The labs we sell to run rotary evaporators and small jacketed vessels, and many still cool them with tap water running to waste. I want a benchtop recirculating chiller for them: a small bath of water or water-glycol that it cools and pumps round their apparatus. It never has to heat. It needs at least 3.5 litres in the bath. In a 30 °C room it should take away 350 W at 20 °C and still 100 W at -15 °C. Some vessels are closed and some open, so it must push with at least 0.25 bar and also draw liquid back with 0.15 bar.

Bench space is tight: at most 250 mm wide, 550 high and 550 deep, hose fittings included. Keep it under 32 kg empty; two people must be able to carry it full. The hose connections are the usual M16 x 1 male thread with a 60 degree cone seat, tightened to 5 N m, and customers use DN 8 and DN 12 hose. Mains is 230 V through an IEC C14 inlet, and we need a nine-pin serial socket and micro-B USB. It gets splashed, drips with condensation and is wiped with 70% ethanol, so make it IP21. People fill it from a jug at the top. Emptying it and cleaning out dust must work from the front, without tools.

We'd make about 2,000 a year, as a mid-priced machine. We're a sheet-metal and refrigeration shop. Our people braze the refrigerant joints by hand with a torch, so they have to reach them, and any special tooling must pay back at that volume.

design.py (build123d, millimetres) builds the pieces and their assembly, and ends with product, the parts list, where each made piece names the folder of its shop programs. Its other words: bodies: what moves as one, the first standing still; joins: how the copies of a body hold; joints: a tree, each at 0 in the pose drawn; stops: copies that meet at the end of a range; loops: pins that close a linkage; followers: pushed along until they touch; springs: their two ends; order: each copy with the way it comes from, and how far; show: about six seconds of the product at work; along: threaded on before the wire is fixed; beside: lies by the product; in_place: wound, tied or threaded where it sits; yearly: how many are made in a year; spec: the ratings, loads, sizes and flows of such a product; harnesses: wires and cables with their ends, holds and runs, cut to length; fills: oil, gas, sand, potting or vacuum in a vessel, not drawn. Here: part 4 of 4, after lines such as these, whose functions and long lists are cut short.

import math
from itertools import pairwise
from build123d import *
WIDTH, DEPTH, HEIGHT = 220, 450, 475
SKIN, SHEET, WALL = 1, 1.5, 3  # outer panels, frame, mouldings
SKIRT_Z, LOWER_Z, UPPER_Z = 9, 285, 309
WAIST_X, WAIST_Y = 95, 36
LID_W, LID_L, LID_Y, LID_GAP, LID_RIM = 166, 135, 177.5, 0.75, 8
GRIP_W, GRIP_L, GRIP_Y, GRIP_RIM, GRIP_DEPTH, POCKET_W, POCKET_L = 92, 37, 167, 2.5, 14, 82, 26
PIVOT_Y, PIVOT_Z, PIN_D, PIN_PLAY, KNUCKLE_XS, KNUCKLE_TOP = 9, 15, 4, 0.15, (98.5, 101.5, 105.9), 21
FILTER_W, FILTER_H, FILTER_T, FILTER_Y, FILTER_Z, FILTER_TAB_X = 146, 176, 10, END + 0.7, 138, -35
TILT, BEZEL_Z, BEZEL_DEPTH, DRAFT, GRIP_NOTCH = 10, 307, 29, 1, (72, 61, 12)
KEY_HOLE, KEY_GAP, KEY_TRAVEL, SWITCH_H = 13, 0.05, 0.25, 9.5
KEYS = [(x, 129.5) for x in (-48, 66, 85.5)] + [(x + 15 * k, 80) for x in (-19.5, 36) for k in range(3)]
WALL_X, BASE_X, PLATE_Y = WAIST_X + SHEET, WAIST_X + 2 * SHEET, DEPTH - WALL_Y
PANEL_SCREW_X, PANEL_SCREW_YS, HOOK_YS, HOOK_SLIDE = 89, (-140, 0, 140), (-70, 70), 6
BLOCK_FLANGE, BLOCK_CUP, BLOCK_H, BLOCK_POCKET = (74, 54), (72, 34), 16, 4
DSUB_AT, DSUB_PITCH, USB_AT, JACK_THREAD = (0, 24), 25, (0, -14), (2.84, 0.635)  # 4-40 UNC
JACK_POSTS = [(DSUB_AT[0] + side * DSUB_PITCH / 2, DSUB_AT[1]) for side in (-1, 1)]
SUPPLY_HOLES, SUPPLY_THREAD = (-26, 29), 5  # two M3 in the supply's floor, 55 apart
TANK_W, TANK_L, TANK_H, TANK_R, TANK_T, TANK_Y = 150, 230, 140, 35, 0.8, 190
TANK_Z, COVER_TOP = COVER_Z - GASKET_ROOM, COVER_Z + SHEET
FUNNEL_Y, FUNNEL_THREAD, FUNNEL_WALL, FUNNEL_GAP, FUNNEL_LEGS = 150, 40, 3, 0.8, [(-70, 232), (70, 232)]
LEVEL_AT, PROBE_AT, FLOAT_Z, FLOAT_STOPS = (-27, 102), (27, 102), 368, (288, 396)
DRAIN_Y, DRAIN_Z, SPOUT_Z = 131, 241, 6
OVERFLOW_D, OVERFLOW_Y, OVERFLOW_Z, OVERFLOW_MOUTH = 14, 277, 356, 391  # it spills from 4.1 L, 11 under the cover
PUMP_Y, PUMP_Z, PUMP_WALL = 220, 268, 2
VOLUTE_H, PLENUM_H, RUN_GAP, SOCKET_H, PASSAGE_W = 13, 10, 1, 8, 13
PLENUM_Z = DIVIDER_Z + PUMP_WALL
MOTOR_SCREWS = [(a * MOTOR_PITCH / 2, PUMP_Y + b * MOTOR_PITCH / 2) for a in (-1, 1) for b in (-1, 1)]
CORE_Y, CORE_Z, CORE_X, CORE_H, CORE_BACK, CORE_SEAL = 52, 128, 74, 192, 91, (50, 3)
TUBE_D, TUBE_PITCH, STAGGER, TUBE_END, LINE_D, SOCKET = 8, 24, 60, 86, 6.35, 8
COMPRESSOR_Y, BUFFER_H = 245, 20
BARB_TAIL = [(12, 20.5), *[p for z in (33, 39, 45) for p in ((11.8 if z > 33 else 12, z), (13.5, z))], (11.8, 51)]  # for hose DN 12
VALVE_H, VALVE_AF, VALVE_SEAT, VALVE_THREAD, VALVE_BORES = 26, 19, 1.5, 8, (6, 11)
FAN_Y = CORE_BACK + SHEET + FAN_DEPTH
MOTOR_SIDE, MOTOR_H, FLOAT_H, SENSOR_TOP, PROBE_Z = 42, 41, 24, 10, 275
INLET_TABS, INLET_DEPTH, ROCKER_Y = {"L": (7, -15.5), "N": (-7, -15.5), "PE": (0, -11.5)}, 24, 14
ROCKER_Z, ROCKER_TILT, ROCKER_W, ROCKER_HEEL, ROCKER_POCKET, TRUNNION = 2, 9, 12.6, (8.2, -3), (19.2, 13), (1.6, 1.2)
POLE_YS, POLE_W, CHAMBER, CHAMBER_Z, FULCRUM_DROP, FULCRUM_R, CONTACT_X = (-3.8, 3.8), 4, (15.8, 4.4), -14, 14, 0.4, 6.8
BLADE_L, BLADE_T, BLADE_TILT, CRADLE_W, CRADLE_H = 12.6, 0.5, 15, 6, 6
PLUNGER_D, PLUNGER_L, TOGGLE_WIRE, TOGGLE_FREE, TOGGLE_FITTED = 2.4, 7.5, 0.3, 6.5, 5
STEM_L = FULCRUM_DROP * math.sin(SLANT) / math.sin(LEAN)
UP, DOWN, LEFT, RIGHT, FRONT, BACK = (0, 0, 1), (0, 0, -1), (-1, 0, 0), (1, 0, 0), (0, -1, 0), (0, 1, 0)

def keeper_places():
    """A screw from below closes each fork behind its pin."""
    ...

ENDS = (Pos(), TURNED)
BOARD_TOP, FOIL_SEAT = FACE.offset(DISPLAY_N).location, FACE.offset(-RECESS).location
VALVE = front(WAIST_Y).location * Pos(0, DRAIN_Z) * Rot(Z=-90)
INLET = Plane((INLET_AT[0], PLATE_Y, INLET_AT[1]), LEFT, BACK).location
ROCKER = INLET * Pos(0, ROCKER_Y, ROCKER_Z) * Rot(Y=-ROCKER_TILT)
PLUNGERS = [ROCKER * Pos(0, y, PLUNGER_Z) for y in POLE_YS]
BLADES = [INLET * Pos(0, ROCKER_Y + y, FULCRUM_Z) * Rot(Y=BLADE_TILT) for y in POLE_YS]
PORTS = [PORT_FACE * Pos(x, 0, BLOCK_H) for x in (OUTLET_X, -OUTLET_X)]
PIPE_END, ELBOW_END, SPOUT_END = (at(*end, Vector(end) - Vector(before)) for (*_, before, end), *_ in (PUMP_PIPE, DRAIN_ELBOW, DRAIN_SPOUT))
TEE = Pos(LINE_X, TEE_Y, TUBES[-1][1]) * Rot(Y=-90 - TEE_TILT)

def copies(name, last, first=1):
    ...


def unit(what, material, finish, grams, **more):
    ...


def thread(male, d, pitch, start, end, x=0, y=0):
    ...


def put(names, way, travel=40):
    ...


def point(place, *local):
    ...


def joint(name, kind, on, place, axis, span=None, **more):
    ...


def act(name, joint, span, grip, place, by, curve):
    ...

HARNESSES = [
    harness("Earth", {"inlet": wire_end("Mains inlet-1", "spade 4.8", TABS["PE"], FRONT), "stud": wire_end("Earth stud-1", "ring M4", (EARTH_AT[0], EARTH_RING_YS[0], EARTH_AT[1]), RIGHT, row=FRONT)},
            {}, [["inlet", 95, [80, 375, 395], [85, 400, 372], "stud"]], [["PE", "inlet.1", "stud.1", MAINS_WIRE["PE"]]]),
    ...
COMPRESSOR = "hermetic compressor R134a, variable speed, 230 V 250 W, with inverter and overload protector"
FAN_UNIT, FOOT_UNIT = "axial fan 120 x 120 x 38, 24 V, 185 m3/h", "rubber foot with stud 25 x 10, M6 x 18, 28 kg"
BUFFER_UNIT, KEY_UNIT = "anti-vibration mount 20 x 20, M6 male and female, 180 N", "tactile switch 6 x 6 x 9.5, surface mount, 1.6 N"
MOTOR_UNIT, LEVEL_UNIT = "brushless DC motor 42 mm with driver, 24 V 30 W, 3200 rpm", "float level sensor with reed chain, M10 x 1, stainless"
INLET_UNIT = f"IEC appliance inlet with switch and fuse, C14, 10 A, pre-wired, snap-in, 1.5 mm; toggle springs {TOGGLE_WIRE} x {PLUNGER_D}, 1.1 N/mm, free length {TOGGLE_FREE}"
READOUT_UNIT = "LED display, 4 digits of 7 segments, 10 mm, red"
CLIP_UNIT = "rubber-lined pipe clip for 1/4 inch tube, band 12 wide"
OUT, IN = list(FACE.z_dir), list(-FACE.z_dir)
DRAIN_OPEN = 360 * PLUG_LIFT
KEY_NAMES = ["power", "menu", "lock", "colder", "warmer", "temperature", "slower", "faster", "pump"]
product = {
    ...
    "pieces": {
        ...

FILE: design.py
        "Serial socket": unit("D-sub socket 9-way, straight, for boards, with 4-40 inserts", "pbt", "nickel", 6, threads=[thread(False, *JACK_THREAD, 0, -6, x) for x, _ in JACK_POSTS]),
        "Jack post": unit("D-sub jack post 4-40, 4.8 high", "brass", "nickel", 0.9, threads=[thread(True, *JACK_THREAD, 0, -6.4)]),
        "Lock washer": unit("toothed lock washer M4, DIN 6798 A", "zinc steel", "zinc steel", 0.2),
        "Buffer washer": unit("serrated lock washer M6, 6.4 x 10 x 1", "zinc steel", "zinc steel", 0.4),
        "Pipe clip": unit(CLIP_UNIT, "zinc steel", "zinc steel", 4.4, flexible=True),
        "Clip lining": unit(CLIP_UNIT, "rubber EPDM", "black rubber", 0.7, flexible=True),
        "Air baffle": unit("self-adhesive open-cell foam strip 13 x 10", "foam", "black foam", 1),
        "Core strip": unit("self-adhesive closed-cell foam strip 50 x 3, with a die-cut window 34 x 24", "foam", "black foam", 2),
        "Slot filler": unit("self-adhesive closed-cell foam strip 20 x 12", "foam", "black foam", 0.5),
        "Valve nut": unit("lock nut M14x1, 17 across flats, brass", "brass", "nickel", 2.3, threads=[thread(False, 14, 1, 0, 2.5)]),
        "Port nut": unit("lock nut M16x1, 19 across flats, brass", "brass", "nickel", 4.2, threads=[thread(False, 16, 1, 0, 4)]),
        "Sensor nut": unit("lock nut M10x1, 14 across flats, brass", "brass", "nickel", 2.4, threads=[thread(False, 10, 1, 0, 3)]),
        "Funnel nut": unit("lock nut M40x1.5, hexagon 50, polypropylene", "PP", "grey plastic", 5, threads=[thread(False, FUNNEL_THREAD, 1.5, 0, 6)]),
        "Funnel seal": unit("flat sealing ring 40 x 49 x 2, EPDM", "rubber EPDM", "black rubber", 1.5),
        "Sensor seal": unit("flat sealing ring 10 x 14 x 2, EPDM", "rubber EPDM", "black rubber", 0.2),
        "Foot": unit(FOOT_UNIT, "rubber", "black rubber", 4),
        "Foot stud": unit(FOOT_UNIT, "zinc steel", "zinc steel", 10, threads=[thread(True, 6, 1, 0, 18)]),
        "Buffer plate": unit(BUFFER_UNIT, "zinc steel", "zinc steel", 5.8, threads=[thread(False, 6, 1, 0, 6)]),
        "Buffer rubber": unit(BUFFER_UNIT, "rubber", "black rubber", 5.6, flexible=True),
        "Buffer stud": unit(BUFFER_UNIT, "zinc steel", "zinc steel", 8.6, threads=[thread(True, 6, 1, BUFFER_H, BUFFER_H + 18)]),
        "Grommet": unit("rubber grommet for a 16 mm hole, 16 x 12, 1.5 mm panel", "rubber", "black rubber", 1.4, flexible=True),
        "Overflow grommet": unit("rubber grommet for a 18 mm hole, 18 x 14, 1.5 mm panel", "rubber", "black rubber", 1.6, flexible=True),
        "Deck plug": unit("rubber blanking plug for a 28 x 18 mm opening, 1.5 mm panel", "rubber", "black rubber", 3.2, flexible=True),
        "Cable gland": unit("nylon cable gland M12x1.5, 15 across flats", "pa6", "grey plastic", 4, threads=[thread(True, 12, 1.5, 0, -8)]),
        "Gland nut": unit("lock nut M12x1.5, 18 across flats, nylon", "pa6", "grey plastic", 1, threads=[thread(False, 12, 1.5, 0, 5)]),
        "Tie mount": unit("self-adhesive cable tie mount 12.5 x 12.5", "pa66", "white plastic", 0.3),
        "Compressor": unit(COMPRESSOR, "steel", "black paint", 11500),
        "Drier": unit("filter drier 15 g, copper, brazing ends 6.35 and 2", "copper", "copper", 45),
        "Pressure switch": unit("high-pressure switch 21 bar, brazing tail, with leads", "copper", "brass", 25),
        "Tee": unit("copper brazing tee 1/4 inch", "copper", "copper", 8),
        **{name: unit("closed-cell foam insulating tape, wound 5 thick", "foam", "black foam", 6) for name in ("Suction wrap", "Loop wrap")},
        **{name: unit("closed-cell foam insulating tape, wound 4 thick", "foam", "black foam", 1) for name in ("Leg wrap", "Reducer wrap", "Overflow wrap", "Rim wrap", "Pipe wrap", "Hose wrap")},
        "Fan frame": unit(FAN_UNIT, "pbt, glass-filled", "black plastic", 180),
        "Fan guard": unit("wire finger guard for a 120 mm fan", "steel", "nickel", 35),
        "Fan rotor": unit(FAN_UNIT, "pbt, glass-filled", "dark grey plastic", 124),
        "Pump motor": unit(MOTOR_UNIT, "aluminium", "black paint", 290, threads=[thread(False, 3, 0.5, 0, 5.5, x, y - PUMP_Y) for x, y in MOTOR_SCREWS]),
        "Motor shaft": unit(MOTOR_UNIT, "stainless steel", "stainless steel", 8),
        "Temperature probe": unit("Pt100 probe 4 x 120, M10 x 1, stainless, with leads", "stainless steel 316", "stainless steel", 25, threads=[thread(True, 10, 1, 0, SENSOR_TOP)]),
        "Level sensor": unit(LEVEL_UNIT, "stainless steel 316", "stainless steel", 35, threads=[thread(True, 10, 1, 0, SENSOR_TOP)]),
        "Float": unit(LEVEL_UNIT, "stainless steel 316", "stainless steel", 7),
        "Port hose": unit("silicone hose 12 x 17, 90 long", "silicone", "white rubber", 12),
        "Drain hose": unit("silicone hose 10 x 15, 59 long", "silicone", "white rubber", 7),
        "Port clamp": unit("ear hose clamp 17, stainless", "stainless steel", "stainless steel", 2.5),
        "Drain clamp": unit("ear hose clamp 15, stainless", "stainless steel", "stainless steel", 2.2),
        "Power supply": unit("enclosed power supply 24 V 50 W, 2.2 A, 99 x 82 x 30", "aluminium", "aluminium", 230,
                             threads=[thread(False, 3, 0.5, 0, SUPPLY_THREAD, x) for x in SUPPLY_HOLES]),
        "Mains inlet": unit(INLET_UNIT, "pa6", "black plastic", 27),  # with a 5 x 20 fuse, T 4 A, in its drawer
        "Mains rocker": unit(INLET_UNIT, "pc", "black plastic", 1.7),
        "Toggle spring": unit(INLET_UNIT, "spring steel", "steel", 0.04),  # eight active coils, ends closed
        "Rocker plunger": unit(INLET_UNIT, "pa66", "white plastic", 0.04),  # its nose is greased
        "Contact blade": unit(INLET_UNIT, "brass", "silver", 0.4),
        "Key switch": unit(KEY_UNIT, "pa6", "black plastic", 0.25),
        "Key button": unit(KEY_UNIT, "pom", "grey plastic", 0.09),
        "Readout": unit(READOUT_UNIT, "pbt", "black plastic", 4),
        "Readout segments": unit(READOUT_UNIT, "epoxy", "#ff2a1a plastic", 0.6),
        "Light pipe": unit("light pipe 3 x 8", "pc", "smoked dark grey clear", 0.07),
    },
    "bodies": {
        "frame": ["Base-1"],
        "flap": ["Grille-1", "Magnet-1", "Magnet-2", "Keeper screw-1", "Keeper screw-2"],
        "rear flap": ["Grille-2", "Magnet-3", "Magnet-4", "Keeper screw-3", "Keeper screw-4"],
        "filter": ["Filter mat-1"],
        "lid": ["Lid-1", "Lid grip-1"],
        "drain": ["Drain screw-1", "Seat O-ring-1", "Stem O-ring-1"],
        "outlet nut": ["Union nut-1"],
        "inlet nut": ["Union nut-2"],
        "pump": ["Motor shaft-1", "Pump shaft-1", "Set screw-1", "Impeller-1", "Impeller-2", "Shaft sleeve-1", "Impeller nut-1"],
        "fan": ["Fan rotor-1"],
        "float": ["Float-1"],
        "rocker": ["Mains rocker-1"],
        **{f"plunger {k}": [f"Rocker plunger-{k}"] for k in (1, 2)},
        **{f"contact {k}": [f"Contact blade-{k}"] for k in (1, 2)},
        **{f"{name} button": [button] for name, button in zip(KEY_NAMES, copies("Key button", 9))},
    },
    "joins": [
        *[[pin, "Base-1", "stake"] for pin in copies("Pivot pin", 4)],
        ["Stop pin-1", "Drain valve body-1", "press"],  # the spring pin, 0.3 oversize when free, stands at its fitted size
        *[[f"Magnet-{k + 1}", f"Grille-{k // 2 + 1}", "glue"] for k in range(4)],
        *[[f"Air baffle-{k + 1}", f"End wall-{k // 2 + 1}", "glue"] for k in range(4)],
        ["Lid grip-1", "Lid-1", "snap"], ["Mains inlet-1", "Rear plate-1", "snap"],
        *[[name, "Bezel-1", "glue"] for name in ("Key foil-1", "Level foil-1", "Name strip-1", "Window-1", "Level lens-1", "Light pipe-1")],
        *[[name, "Display board-1", "solder"] for name in copies("Key switch", 9) + copies("Readout", 2)], ["Serial socket-1", "Control board-1", "solder"], ["USB socket-1", "Control board-1", "solder"],
        *[[name, "Rear plate-1", "press"] for name in ("Earth stud-1", *copies("Standoff", 4))],  # self-clinching: their heads sink into the sheet
        *[[name, "Fan shroud-1", "press"] for name in copies("Fan stud", 4)], ["Shaft seal-1", "Motor lantern-1", "press"],
        *[[name, "Deck-1", "weld"] for name in copies("Hood stud", 8)],  # stud-welded; the other welds are TIG
        *[[f"Pipe nipple-{k}", f"Pump pipe-{k}", "weld"] for k in (1, 2)], ["Elbow nipple-1", "Drain elbow-1", "weld"], ["Spout nipple-1", "Drain spout-1", "weld"],
        ["Deck collar-1", "Deck-1", "weld"], ["Tray drain-1", "Deck-1", "weld"],
        *[[name, "Deck-1", "weld"] for name in copies("Corner bar", 4)], ["Deck plug-1", "Deck-1", "snap"],
        ["Grommet-1", "Deck-1", "snap"], ["Grommet-2", "Splash wall-1", "snap"], ["Overflow grommet-1", "Rear plate-1", "snap"],
        *[[name, on, "glue"] for name, on in zip(copies("Tie mount", 8), ["Splash wall-1"] + ["Deck-1"] * 4 + ["Cover pad-1"] * 3)],
        ["Overflow pipe-1", "Tank-1", "weld"], ["Coil comb-1", "Tank-1", "weld"], ["Coil comb-1", "Evaporator coil-1", "weld"],
        ["Evaporator coil-1", "Tank-1", "weld"], ["Drain elbow-1", "Tank-1", "weld"], ["Drain spout-1", "Drain valve body-1", "weld"],
        *[[name, "Tank cover-1", "weld"] for name in copies("Pump pipe", 2)],  # in a jig that holds their lower ends to the motor's axis
        *[[name, "Tank cover-1", "glue"] for name in ("Cover pad-1", "Rear pad-1", "Rim wrap-1", "Tank gasket-1")],
        ["Slot filler-1", "Jacket-1", "glue"], ["Core strip-1", "Fin stack-1", "glue"],
        *[[f"Port clamp-{k + 1}", f"Port hose-{k % 2 + 1}", "clamp"] for k in range(4)],
        *[[f"Port hose-{k}", f"Port-{k}", "clamp"] for k in (1, 2)],
        *[[name, "Drain hose-1", "clamp"] for name in (*copies("Drain clamp", 2), "Drain valve body-1")],
        *[[tube, name, "crimp"] for tube in copies("Hairpin", 8) for name in ("Fin stack-1", "Tube plate-1", "Left tube plate-1")],  # expanded from inside
        # the refrigerant circuit is silver-brazed by torch
        *[[f"Return bend-{k}", f"Hairpin-{k + j}", "solder"] for k in range(1, 8) for j in (0, 1)],
        *[[a, b, "solder"] for line in (("Compressor-1", "Discharge line-1", "Tee-1", "Condenser inlet-1", "Hairpin-8"), ("Pressure switch-1", "Tee-1"),
                                        ("Hairpin-1", "Liquid line-1", "Drier-1", "Capillary-1", "Reducer-1", "Evaporator coil-1", "Suction line-1", "Suction loop-1", "Compressor-1"))
          for a, b in pairwise(line)],
        ["Clip lining-1", "Liquid line-1", "clamp"],
        *[[f"{wrap} wrap-1", f"{tube}-1", "glue"] for wrap, tube in (
            ("Suction", "Suction line"), ("Loop", "Suction loop"), ("Leg", "Evaporator coil"), ("Reducer", "Reducer"), ("Overflow", "Overflow pipe"))],
        *[[f"{wrap} wrap-{k}", f"{tube}-{k}", "glue"] for k in (1, 2) for wrap, tube in (("Pipe", "Pump pipe"), ("Hose", "Port"))],
    ],
    "joints": [
        joint("flap", "hinge", "frame", (0, PIVOT_Y, PIVOT_Z), RIGHT, [0, 91], holds_by="hand"),  # magnets hold both flaps shut; once open they fall to the bench
        joint("rear flap", "hinge", "frame", (0, DEPTH - PIVOT_Y, PIVOT_Z), LEFT, [0, 91], holds_by="hand"),
        joint("filter", "slide", "flap", (0, FILTER_Y, FILTER_Z), BACK, [0, 30], loose=True, after={"flap": 60}),
        joint("lid", "slide", "frame", (0, LID_Y, HEIGHT), UP, [0, 40], loose=True),
        joint("drain", "screw", "frame", (0, WAIST_Y, DRAIN_Z), FRONT, [0, DRAIN_OPEN], pitch=1, after={"flap": 60}, holds_by=["Stem O-ring-1", "Drain valve body-1"]),
        # each hose barb comes away with its nut
        *[joint(f"{name} nut", "screw", "frame", point(place, 0, 0, 0), BACK, [0, 3240], pitch=1, comes_out=True) for name, place in zip(("outlet", "inlet"), PORTS)],
        joint("pump", "hinge", "frame", (0, PUMP_Y, COVER_TOP), DOWN),
        joint("fan", "hinge", "frame", (0, FAN_Y, CORE_Z), FRONT),
        joint("float", "slide", "frame", (*LEVEL_AT, FLOAT_Z), UP, [FLOAT_STOPS[0] - FLOAT_Z, FLOAT_STOPS[1] - FLOAT_H - FLOAT_Z], holds_by="load"),
        joint("rocker", "hinge", "frame", point(ROCKER, 0, 0, 0), UP, [0, 2 * ROCKER_TILT], holds_by=["Rocker plunger-1", "Contact blade-1"]),
        *[joint(f"plunger {k}", "slide", "rocker", point(place, 0, 0, 0), Plane(place).z_dir, [0, 1]) for k, place in enumerate(PLUNGERS, 1)],
        *[joint(f"contact {k}", "hinge", "frame", point(place, 0, 0, 0), DOWN, [0, 2 * BLADE_TILT]) for k, place in enumerate(BLADES, 1)],
        *[joint(f"{name} button", "slide", "frame", point(BOARD_TOP, *p, SWITCH_H), IN, [0, KEY_TRAVEL]) for name, p in zip(KEY_NAMES, KEYS)],
    ],
    "stops": [
        {"joint": "flap", "at": 0, "between": ["Magnet-1", "End wall-1"]},
        {"joint": "rear flap", "at": 0, "between": ["Magnet-3", "End wall-2"]},
        {"joint": "drain", "at": 0, "between": ["Drain screw-1", "Drain valve body-1"]},
        {"joint": "drain", "at": DRAIN_OPEN, "between": ["Drain screw-1", "Stop pin-1"]},
        *[{"joint": "rocker", "at": end, "between": ["Mains rocker-1", "Mains inlet-1"]} for end in (0, 2 * ROCKER_TILT)],
    ],
    "loops": [{"between": [f"contact {k}", "rocker"], "type": "slot", "at": point(ROCKER, 0, y, -STEM_L), "axis": UP, "along": list(Plane(place).z_dir)}
              for k, y, place in zip((1, 2), POLE_YS, BLADES)],
    "followers": [{"joint": f"plunger {k}", "between": [f"Rocker plunger-{k}", f"Contact blade-{k}"], "toward": -1} for k in (1, 2)],
    "springs": [{"copy": f"Toggle spring-{k}", "from": [f"plunger {k}", point(place, 0, 0, 0)], "to": ["rocker", point(place, 0, 0, TOGGLE_FITTED)]}
                for k, place in enumerate(PLUNGERS, 1)],
    "order": [
        put("Base-1", UP), put(copies("Pivot pin", 4)[::3], RIGHT), put(copies("Pivot pin", 3, 2), LEFT),
        put(copies("Foot", 4) + copies("Foot stud", 4), DOWN), put(copies("Foot nut", 4), UP),
        put(copies("Buffer plate", 4) + copies("Buffer rubber", 4) + copies("Buffer stud", 4), UP), put(copies("Buffer washer", 4), DOWN), put(copies("Buffer screw", 4), DOWN),

        {"group": "condenser", "steps": [
            put("Fin stack-1", UP), put("Tube plate-1", RIGHT), put("Left tube plate-1", LEFT), put(copies("Hairpin", 8), LEFT, 190), put(copies("Return bend", 7), RIGHT),
            {"group": "shroud", "steps": [put("Fan shroud-1", UP), put(copies("Fan stud", 4), FRONT)]},
            put("@shroud", BACK, 70), put(copies("Condenser screw", 4), BACK), put("Liquid line-1", RIGHT),
            put("End wall-1", FRONT, 100), put(copies("Condenser screw", 8, 5), FRONT)]},
        put("@condenser", UP, 60), put(copies("Frame screw", 4)[::2], RIGHT), put(copies("Frame screw", 4)[1::2], LEFT),
        put("Compressor-1", UP, 300), *[{"put": copies("Compressor nut", last, last - 1), "path": [[0, 0, 20], [50 * side, 0, 0]]} for last, side in ((2, -1), (4, 1))],
        {"group": "hot gas", "steps": [put("Tee-1", UP), put("Discharge line-1", BACK), put("Condenser inlet-1", FRONT), put("Pressure switch-1", Plane(TEE).z_dir)]},
        put("@hot gas", RIGHT, 70), put("Drier-1", BACK, 20), put("Core strip-1", UP),
        put("End wall-2", UP, 60), put(copies("Frame screw", 8, 5)[::2], RIGHT), put(copies("Frame screw", 8, 5)[1::2], LEFT),
        {"group": "upper", "steps": [
            put("Deck-1", UP), put(copies("Hood stud", 4), RIGHT), put(copies("Hood stud", 8, 5), LEFT), put("Deck collar-1", UP), put("Tray drain-1", DOWN), put(copies("Corner bar", 4), DOWN),
            put(copies("Corner screw", 2), FRONT), put("Cable gland-1", UP), put("Gland nut-1", DOWN), put(copies("Tie mount", 3, 2), FRONT, 10),
            {"group": "valve", "steps": [
                put("Drain valve body-1", UP), put("Drain spout-1", RIGHT), put("Spout nipple-1", Plane(SPOUT_END).z_dir),
                {"group": "plug", "steps": [put("Drain screw-1", UP), put("Stem O-ring-1", BACK), put("Seat O-ring-1", BACK)]}, put("@plug", FRONT), put("Stop pin-1", LEFT)]},
            put("@valve", FRONT), put("Valve nut-1", BACK),
            {"group": "bath", "steps": [
                put("Tank-1", UP), {"put": ["Evaporator coil-1"], "path": [[0, -62, 0], [0, 0, 150]]}, {"put": ["Coil comb-1"], "path": [[0, -10, 0], [0, 0, 150]]},
                {"put": ["Overflow pipe-1"], "path": [[0, -170, 0], [0, 0, 60]]}, put("Drain elbow-1", DOWN), put("Elbow nipple-1", FRONT),
                put(["Suction line-1", "Reducer-1"], BACK), put("Jacket-1", DOWN, 230), put("Slot filler-1", BACK, 20),
                put("Drain hose-1", FRONT, 60), put(copies("Drain clamp", 2), FRONT, 70), put(copies("Tank post", 4), DOWN, 10),
                {"group": "cover", "steps": [
                    {"group": "weldment", "steps": [put("Tank cover-1", UP), put(copies("Pump pipe", 2), UP, 130), put(copies("Pipe nipple", 2), BACK)]},
                    put("@weldment", UP), put("Tank gasket-1", DOWN), put("Lantern gasket-1", UP),
                    {"group": "drive", "steps": [
                        put(["Pump motor-1", "Motor shaft-1"], UP), put("Pump shaft-1", DOWN), put("Set screw-1", RIGHT, 10),
                        {"group": "lantern", "steps": [put("Motor lantern-1", UP), put("Shaft seal-1", UP)]}, put("@lantern", DOWN, 160)]},
                    put("@drive", UP, 160), put(copies("Motor screw", 4), DOWN), put(copies("Pump column", 3), DOWN), put(copies("Column screw", 3), UP),
                    put("Impeller-2", DOWN), put("Shaft sleeve-1", DOWN), put("Plenum-1", DOWN), put("Divider-1", DOWN), put("Impeller-1", DOWN),
                    put("Impeller nut-1", DOWN), put("Volute-1", DOWN), put(copies("Casing screw", 3), DOWN),
                    put(copies("Sensor seal", 2), DOWN), put("Temperature probe-1", DOWN), put(["Level sensor-1", "Float-1"], DOWN), put(copies("Sensor nut", 2), UP),
                    put("Cover pad-1", UP, 60), put("Funnel seal-1", UP), put("Funnel-1", UP), put("Funnel nut-1", DOWN)]},
                put("@cover", UP, 150), put(copies("Post screw", 4), UP)]},
            {"put": ["@bath"], "path": [[0, 15, 0], [0, 0, 260]]}, put(copies("Post screw", 8, 5), DOWN),
            put("Deck plug-1", DOWN, 10)]},  # once the drain's clamp is closed through its opening
        put("@upper", UP, 280), put(copies("Frame screw", 16, 9)[::2], RIGHT), put(copies("Frame screw", 16, 9)[1::2], LEFT),
        {"put": ["Suction loop-1"], "path": [[0, 0, -SOCKET - 1], [-50, 0, 0]]},
        {"put": ["Capillary-1"], "in_place": "threaded"},  # coiled beforehand; its soft tail is led through the deck by hand
        # the circuit is now brazed shut: rubber and foam near its joints follow
        {"put": ["Pipe clip-1", "Clip lining-1"], "in_place": "opened"}, put("Clip screw-1", LEFT),
        put("Rear pad-1", BACK, 70), put("Grommet-1", UP, 10),
        put(copies("Tie mount", 5, 4), DOWN, 10), put(copies("Tie mount", 8, 6), UP, 10),
        *[{"put": [f"{name} wrap-1"], "in_place": "wound"} for name in ("Rim", "Leg", "Suction", "Loop", "Reducer", "Overflow")],
        {"group": "supply", "steps": [put("Supply bracket-1", UP), put("Power supply-1", LEFT), put(copies("Supply screw", 2), RIGHT)]},
        put("@supply", UP, 250), put(copies("Bracket screw", 2), DOWN),
        # the supply's terminal screws and the gland are tightened before the splash wall covers them
        {"group": "partition", "steps": [put("Splash wall-1", UP), put("Tie mount-1", RIGHT), put("Grommet-2", LEFT, 10)]},
        put("@partition", UP, 250), put(copies("Splash wall screw", 2), RIGHT), put(copies("Splash wall screw", 4, 3), BACK),
        {"group": "fan", "steps": [put(["Fan frame-1", "Fan rotor-1"], UP), put("Fan guard-1", BACK), put(copies("Guard screw", 4), BACK)]},
        {"put": ["@fan"], "path": [[0, 11, 0], [-180, 0, 0]]},
        *[{"put": copies("Fan nut", last, last - 1), "path": [[0, 7, 0], [60 * side, 0, 0]]} for last, side in ((2, -1), (4, 1))],
        {"group": "panel", "steps": [
            put("Bezel-1", UP), put(["Window-1", "Level lens-1", "Light pipe-1"], OUT, 15), put(["Key foil-1", "Level foil-1", "Name strip-1"], OUT, 15),
            {"group": "display", "steps": [put("Display board-1", UP), put(copies("Key switch", 9) + copies("Key button", 9), OUT),
                                           put(copies("Readout", 2) + copies("Readout segments", 2), OUT)]},
            put("@display", IN), put(copies("Display screw", 6), IN)]},
        put("@panel", FRONT, 60), put(copies("Bezel screw", 4), BACK),
        put(copies("Port hose", 2), BACK), put(copies("Port clamp", 2), BACK, 100), put(copies("Port clamp", 4, 3), BACK),
        {"group": "rear", "steps": [
            put("Rear plate-1", UP), put(["Earth stud-1", *copies("Standoff", 4)], BACK), *[put(f"{name}-{k}", FRONT) for k in (1, 2) for name in ("Lock washer", "Earth nut")],
            {"group": "control", "steps": [put("Control board-1", UP), put(["Serial socket-1", "USB socket-1"], BACK)]},
            put("@control", FRONT), put(copies("Board screw", 4), FRONT), put(copies("Jack post", 2), BACK),
            put(["Mains inlet-1", "Mains rocker-1", *copies("Toggle spring", 2), *copies("Rocker plunger", 2), *copies("Contact blade", 2)], BACK), put("Overflow grommet-1", BACK),
            {"group": "ports", "steps": [put("Port block-1", UP), put(copies("Port", 2), BACK, 60), put(copies("Port nut", 2), FRONT, 50)]},
            put("@ports", BACK), put(copies("Block screw", 4), BACK)]},
        put("@rear", BACK, 90), put(copies("Frame screw", 20, 17)[::2], RIGHT), put(copies("Frame screw", 20, 17)[1::2], LEFT),
        *[{"put": copies(f"{name} wrap", 2), "in_place": "wound"} for name in ("Pipe", "Hose")],
        put("Hood-1", BACK, 430), put(copies("Hood screw", 2), BACK), put("Rear cap-1", BACK), put(copies("Cap screw", 4), BACK),
        put(copies("Air baffle", 4)[::3], LEFT), put(copies("Air baffle", 3, 2), RIGHT),
        {"put": ["Side panel-1"], "path": [[0, -HOOK_SLIDE, 0], [40, 0, 0]]}, {"put": ["Side panel-2"], "path": [[0, HOOK_SLIDE, 0], [-40, 0, 0]]},
        put(copies("Panel screw", 6), DOWN),
        {"group": "flap", "steps": [put("Grille-1", UP), put(copies("Magnet", 2), BACK), put("Filter mat-1", BACK)]},
        put("@flap", FRONT),
        {"group": "rear grille", "steps": [put("Grille-2", UP), put(copies("Magnet", 4, 3), FRONT)]},
        put("@rear grille", BACK),
        *[put(copies("Keeper screw", last, last - 1), Plane(end * keeper_places()[0]).z_dir) for last, end in zip((2, 4), ENDS)],
        put(copies("Hose barb", 2), BACK), put(copies("Union nut", 2), BACK, 50), put(copies("Small barb", 2), UP),
        {"group": "lid", "steps": [put("Lid-1", UP), put("Lid grip-1", UP)]}, put("@lid", UP),  # the grip goes in tilted, front barbs first
    ],
    "show": [
        {"move": {"lid": 40}, "seconds": 0.8}, {"move": {"lid": 0}, "seconds": 0.6},
        {"move": {"rocker": 2 * ROCKER_TILT, "power button": KEY_TRAVEL}, "seconds": 0.4}, {"move": {"power button": 0}, "seconds": 0.2}, {"light": True, "seconds": 0.4},
        {"move": {"pump": 1440, "fan": 1440}, "seconds": 2, "steady": True},
        {"move": {"flap": 50}, "seconds": 1}, {"move": {"flap": 0}, "seconds": 0.8},
    ],
    "fills": [{"in": "Tank-1", "of": "water", "litres": 4}],  # the sealed circuit also holds 150 g of R134a
    "beside": copies("Small barb", 2),  # they take the place of the hose barbs under the union nuts
    "harnesses": HARNESSES,
    "spec": {
        "size": [WIDTH, PLATE_Y + BLOCK_H + BARB_TAIL[-1][1], HEIGHT + GRIP_RIM], "grams": 28000, "volts": 230, "watts": 300, "ip": 21,
        "mates": [["Port-1", "M16x1"]],
        "wetted": [f"{name}-1" for name in (
            "Tank", "Tank cover", "Tank gasket", "Funnel", "Evaporator coil", "Pump shaft", "Pump column", "Impeller", "Volute", "Divider", "Plenum", "Pump pipe",
            "Port hose", "Port", "Hose barb", "Drain elbow", "Drain hose", "Drain valve body", "Drain screw", "Seat O-ring", "Temperature probe", "Level sensor", "Float",
            "Overflow pipe", "Coil comb", "Shaft sleeve", "Motor lantern", "Shaft seal", "Sensor seal")],
        "meets": ["water", "ethanol"], "range_c": [-20, 80],
        "flows": [
            {"of": "water", "bar": 0.3, "in": [9, PUMP_Y, PUMP_Z - 2], "out": point(PORTS[0], 0, 0, 48), "bore": 6},
            {"of": "water", "bar": 0.2, "in": point(PORTS[1], 0, 0, 48), "out": [9, PUMP_Y, PLENUM_Z + PLENUM_H - 1], "bore": 6},
            {"of": "water", "bar": 0.02, "in": [0, DRAIN_Y, TANK_Z - TANK_H - 3], "out": point(SPOUT_END, 0, 0, 9), "open": {"drain": DRAIN_OPEN}, "shut": {"drain": 0}, "bore": 2},
            {"of": "water", "bar": 0.005, "in": [0, OVERFLOW_Y, OVERFLOW_MOUTH - 3], "out": [0, DEPTH + 17, OVERFLOW_Z], "bore": 10}],
        "loads": [{"in": "Hairpin-1", "bar": 21}, {"in": "Evaporator coil-1", "bar": 21}, {"joint": "outlet nut", "newton_metres": 5},
                  {"on": "Rear cap-1", "newtons": 160, "way": UP, "at": [0, DEPTH - 12, UPPER_Z + GRIP_NOTCH[2]]},
                  {"on": "Bezel-1", "newtons": 160, "way": UP, "at": [0, 16, BEZEL_Z + GRIP_NOTCH[2]]}],
        "acts": [
            {"act": "hose on barb", "mate": "hose DN 12", "grip": "Hose barb-1", "at": point(PORTS[0], 0, 0, 51), "hold": "Base-1", "by": ["hose stretched over three barbs"],
             "curve": [[0, 0], [6, 25], [12, 40], [18, 55], [26, 60]], "source": "worked"},
            act("tighten union nut", "outlet nut", (3240, 0), "Union nut-1", point(PORTS[0], 0, 0, 16), [["Union nut-1", "Hose barb-1"]], [[3240, 15], [30, 15], [0, 5000]]),
            act("lift", "lid", (0, 40), "Lid grip-1", (0, GRIP_Y - POCKET_L / 2 - 1, HEIGHT - SKIN), [], [[0, 1.9], [40, 1.9]]),
            act("switch on", "rocker", (0, 2 * ROCKER_TILT), "Mains rocker-1", point(INLET, 7, ROCKER_Y, 6),
                [*copies("Toggle spring", 2), *[[f"Rocker plunger-{k}", f"Contact blade-{k}"] for k in (1, 2)]], [[0, 4.4], [3, 3.5], [6, 2.2], [10, 0], [15, -2.4], [18, -3.2]]),
            act("key press", "power button", (0, KEY_TRAVEL), "Key button-1", point(BOARD_TOP, *KEYS[0], SWITCH_H), ["snap dome of the switch", "embossed foil"],
                [[0, 0.4], [0.15, 2.9], [0.2, 2.5], [KEY_TRAVEL, 3.6]]),
            act("door", "flap", (0, 90), "Grille-1", (0, 6, LOWER_Z), ["Magnet-1", "Magnet-2"], [[0, 18], [0.5, 4], [2, 0.5], [30, -1.3], [90, -2.7]]),
            act("take out filter", "filter", (0, 30), "Filter mat-1", (FILTER_TAB_X, FILTER_Y - FILTER_T / 2, FILTER_Z + FILTER_H / 2 - 2), [["Filter mat-1", "Grille-1"]], [[0, 3.5], [10, 0.2], [30, 0.2]]),
            act("open drain", "drain", (0, DRAIN_OPEN), "Drain screw-1", point(VALVE, 0, 0, VALVE_H + 3), [["Seat O-ring-1", "Drain valve body-1"], ["Stem O-ring-1", "Drain valve body-1"]],
                [[0, 200], [180, 110], [DRAIN_OPEN, 110]])],
    },
}
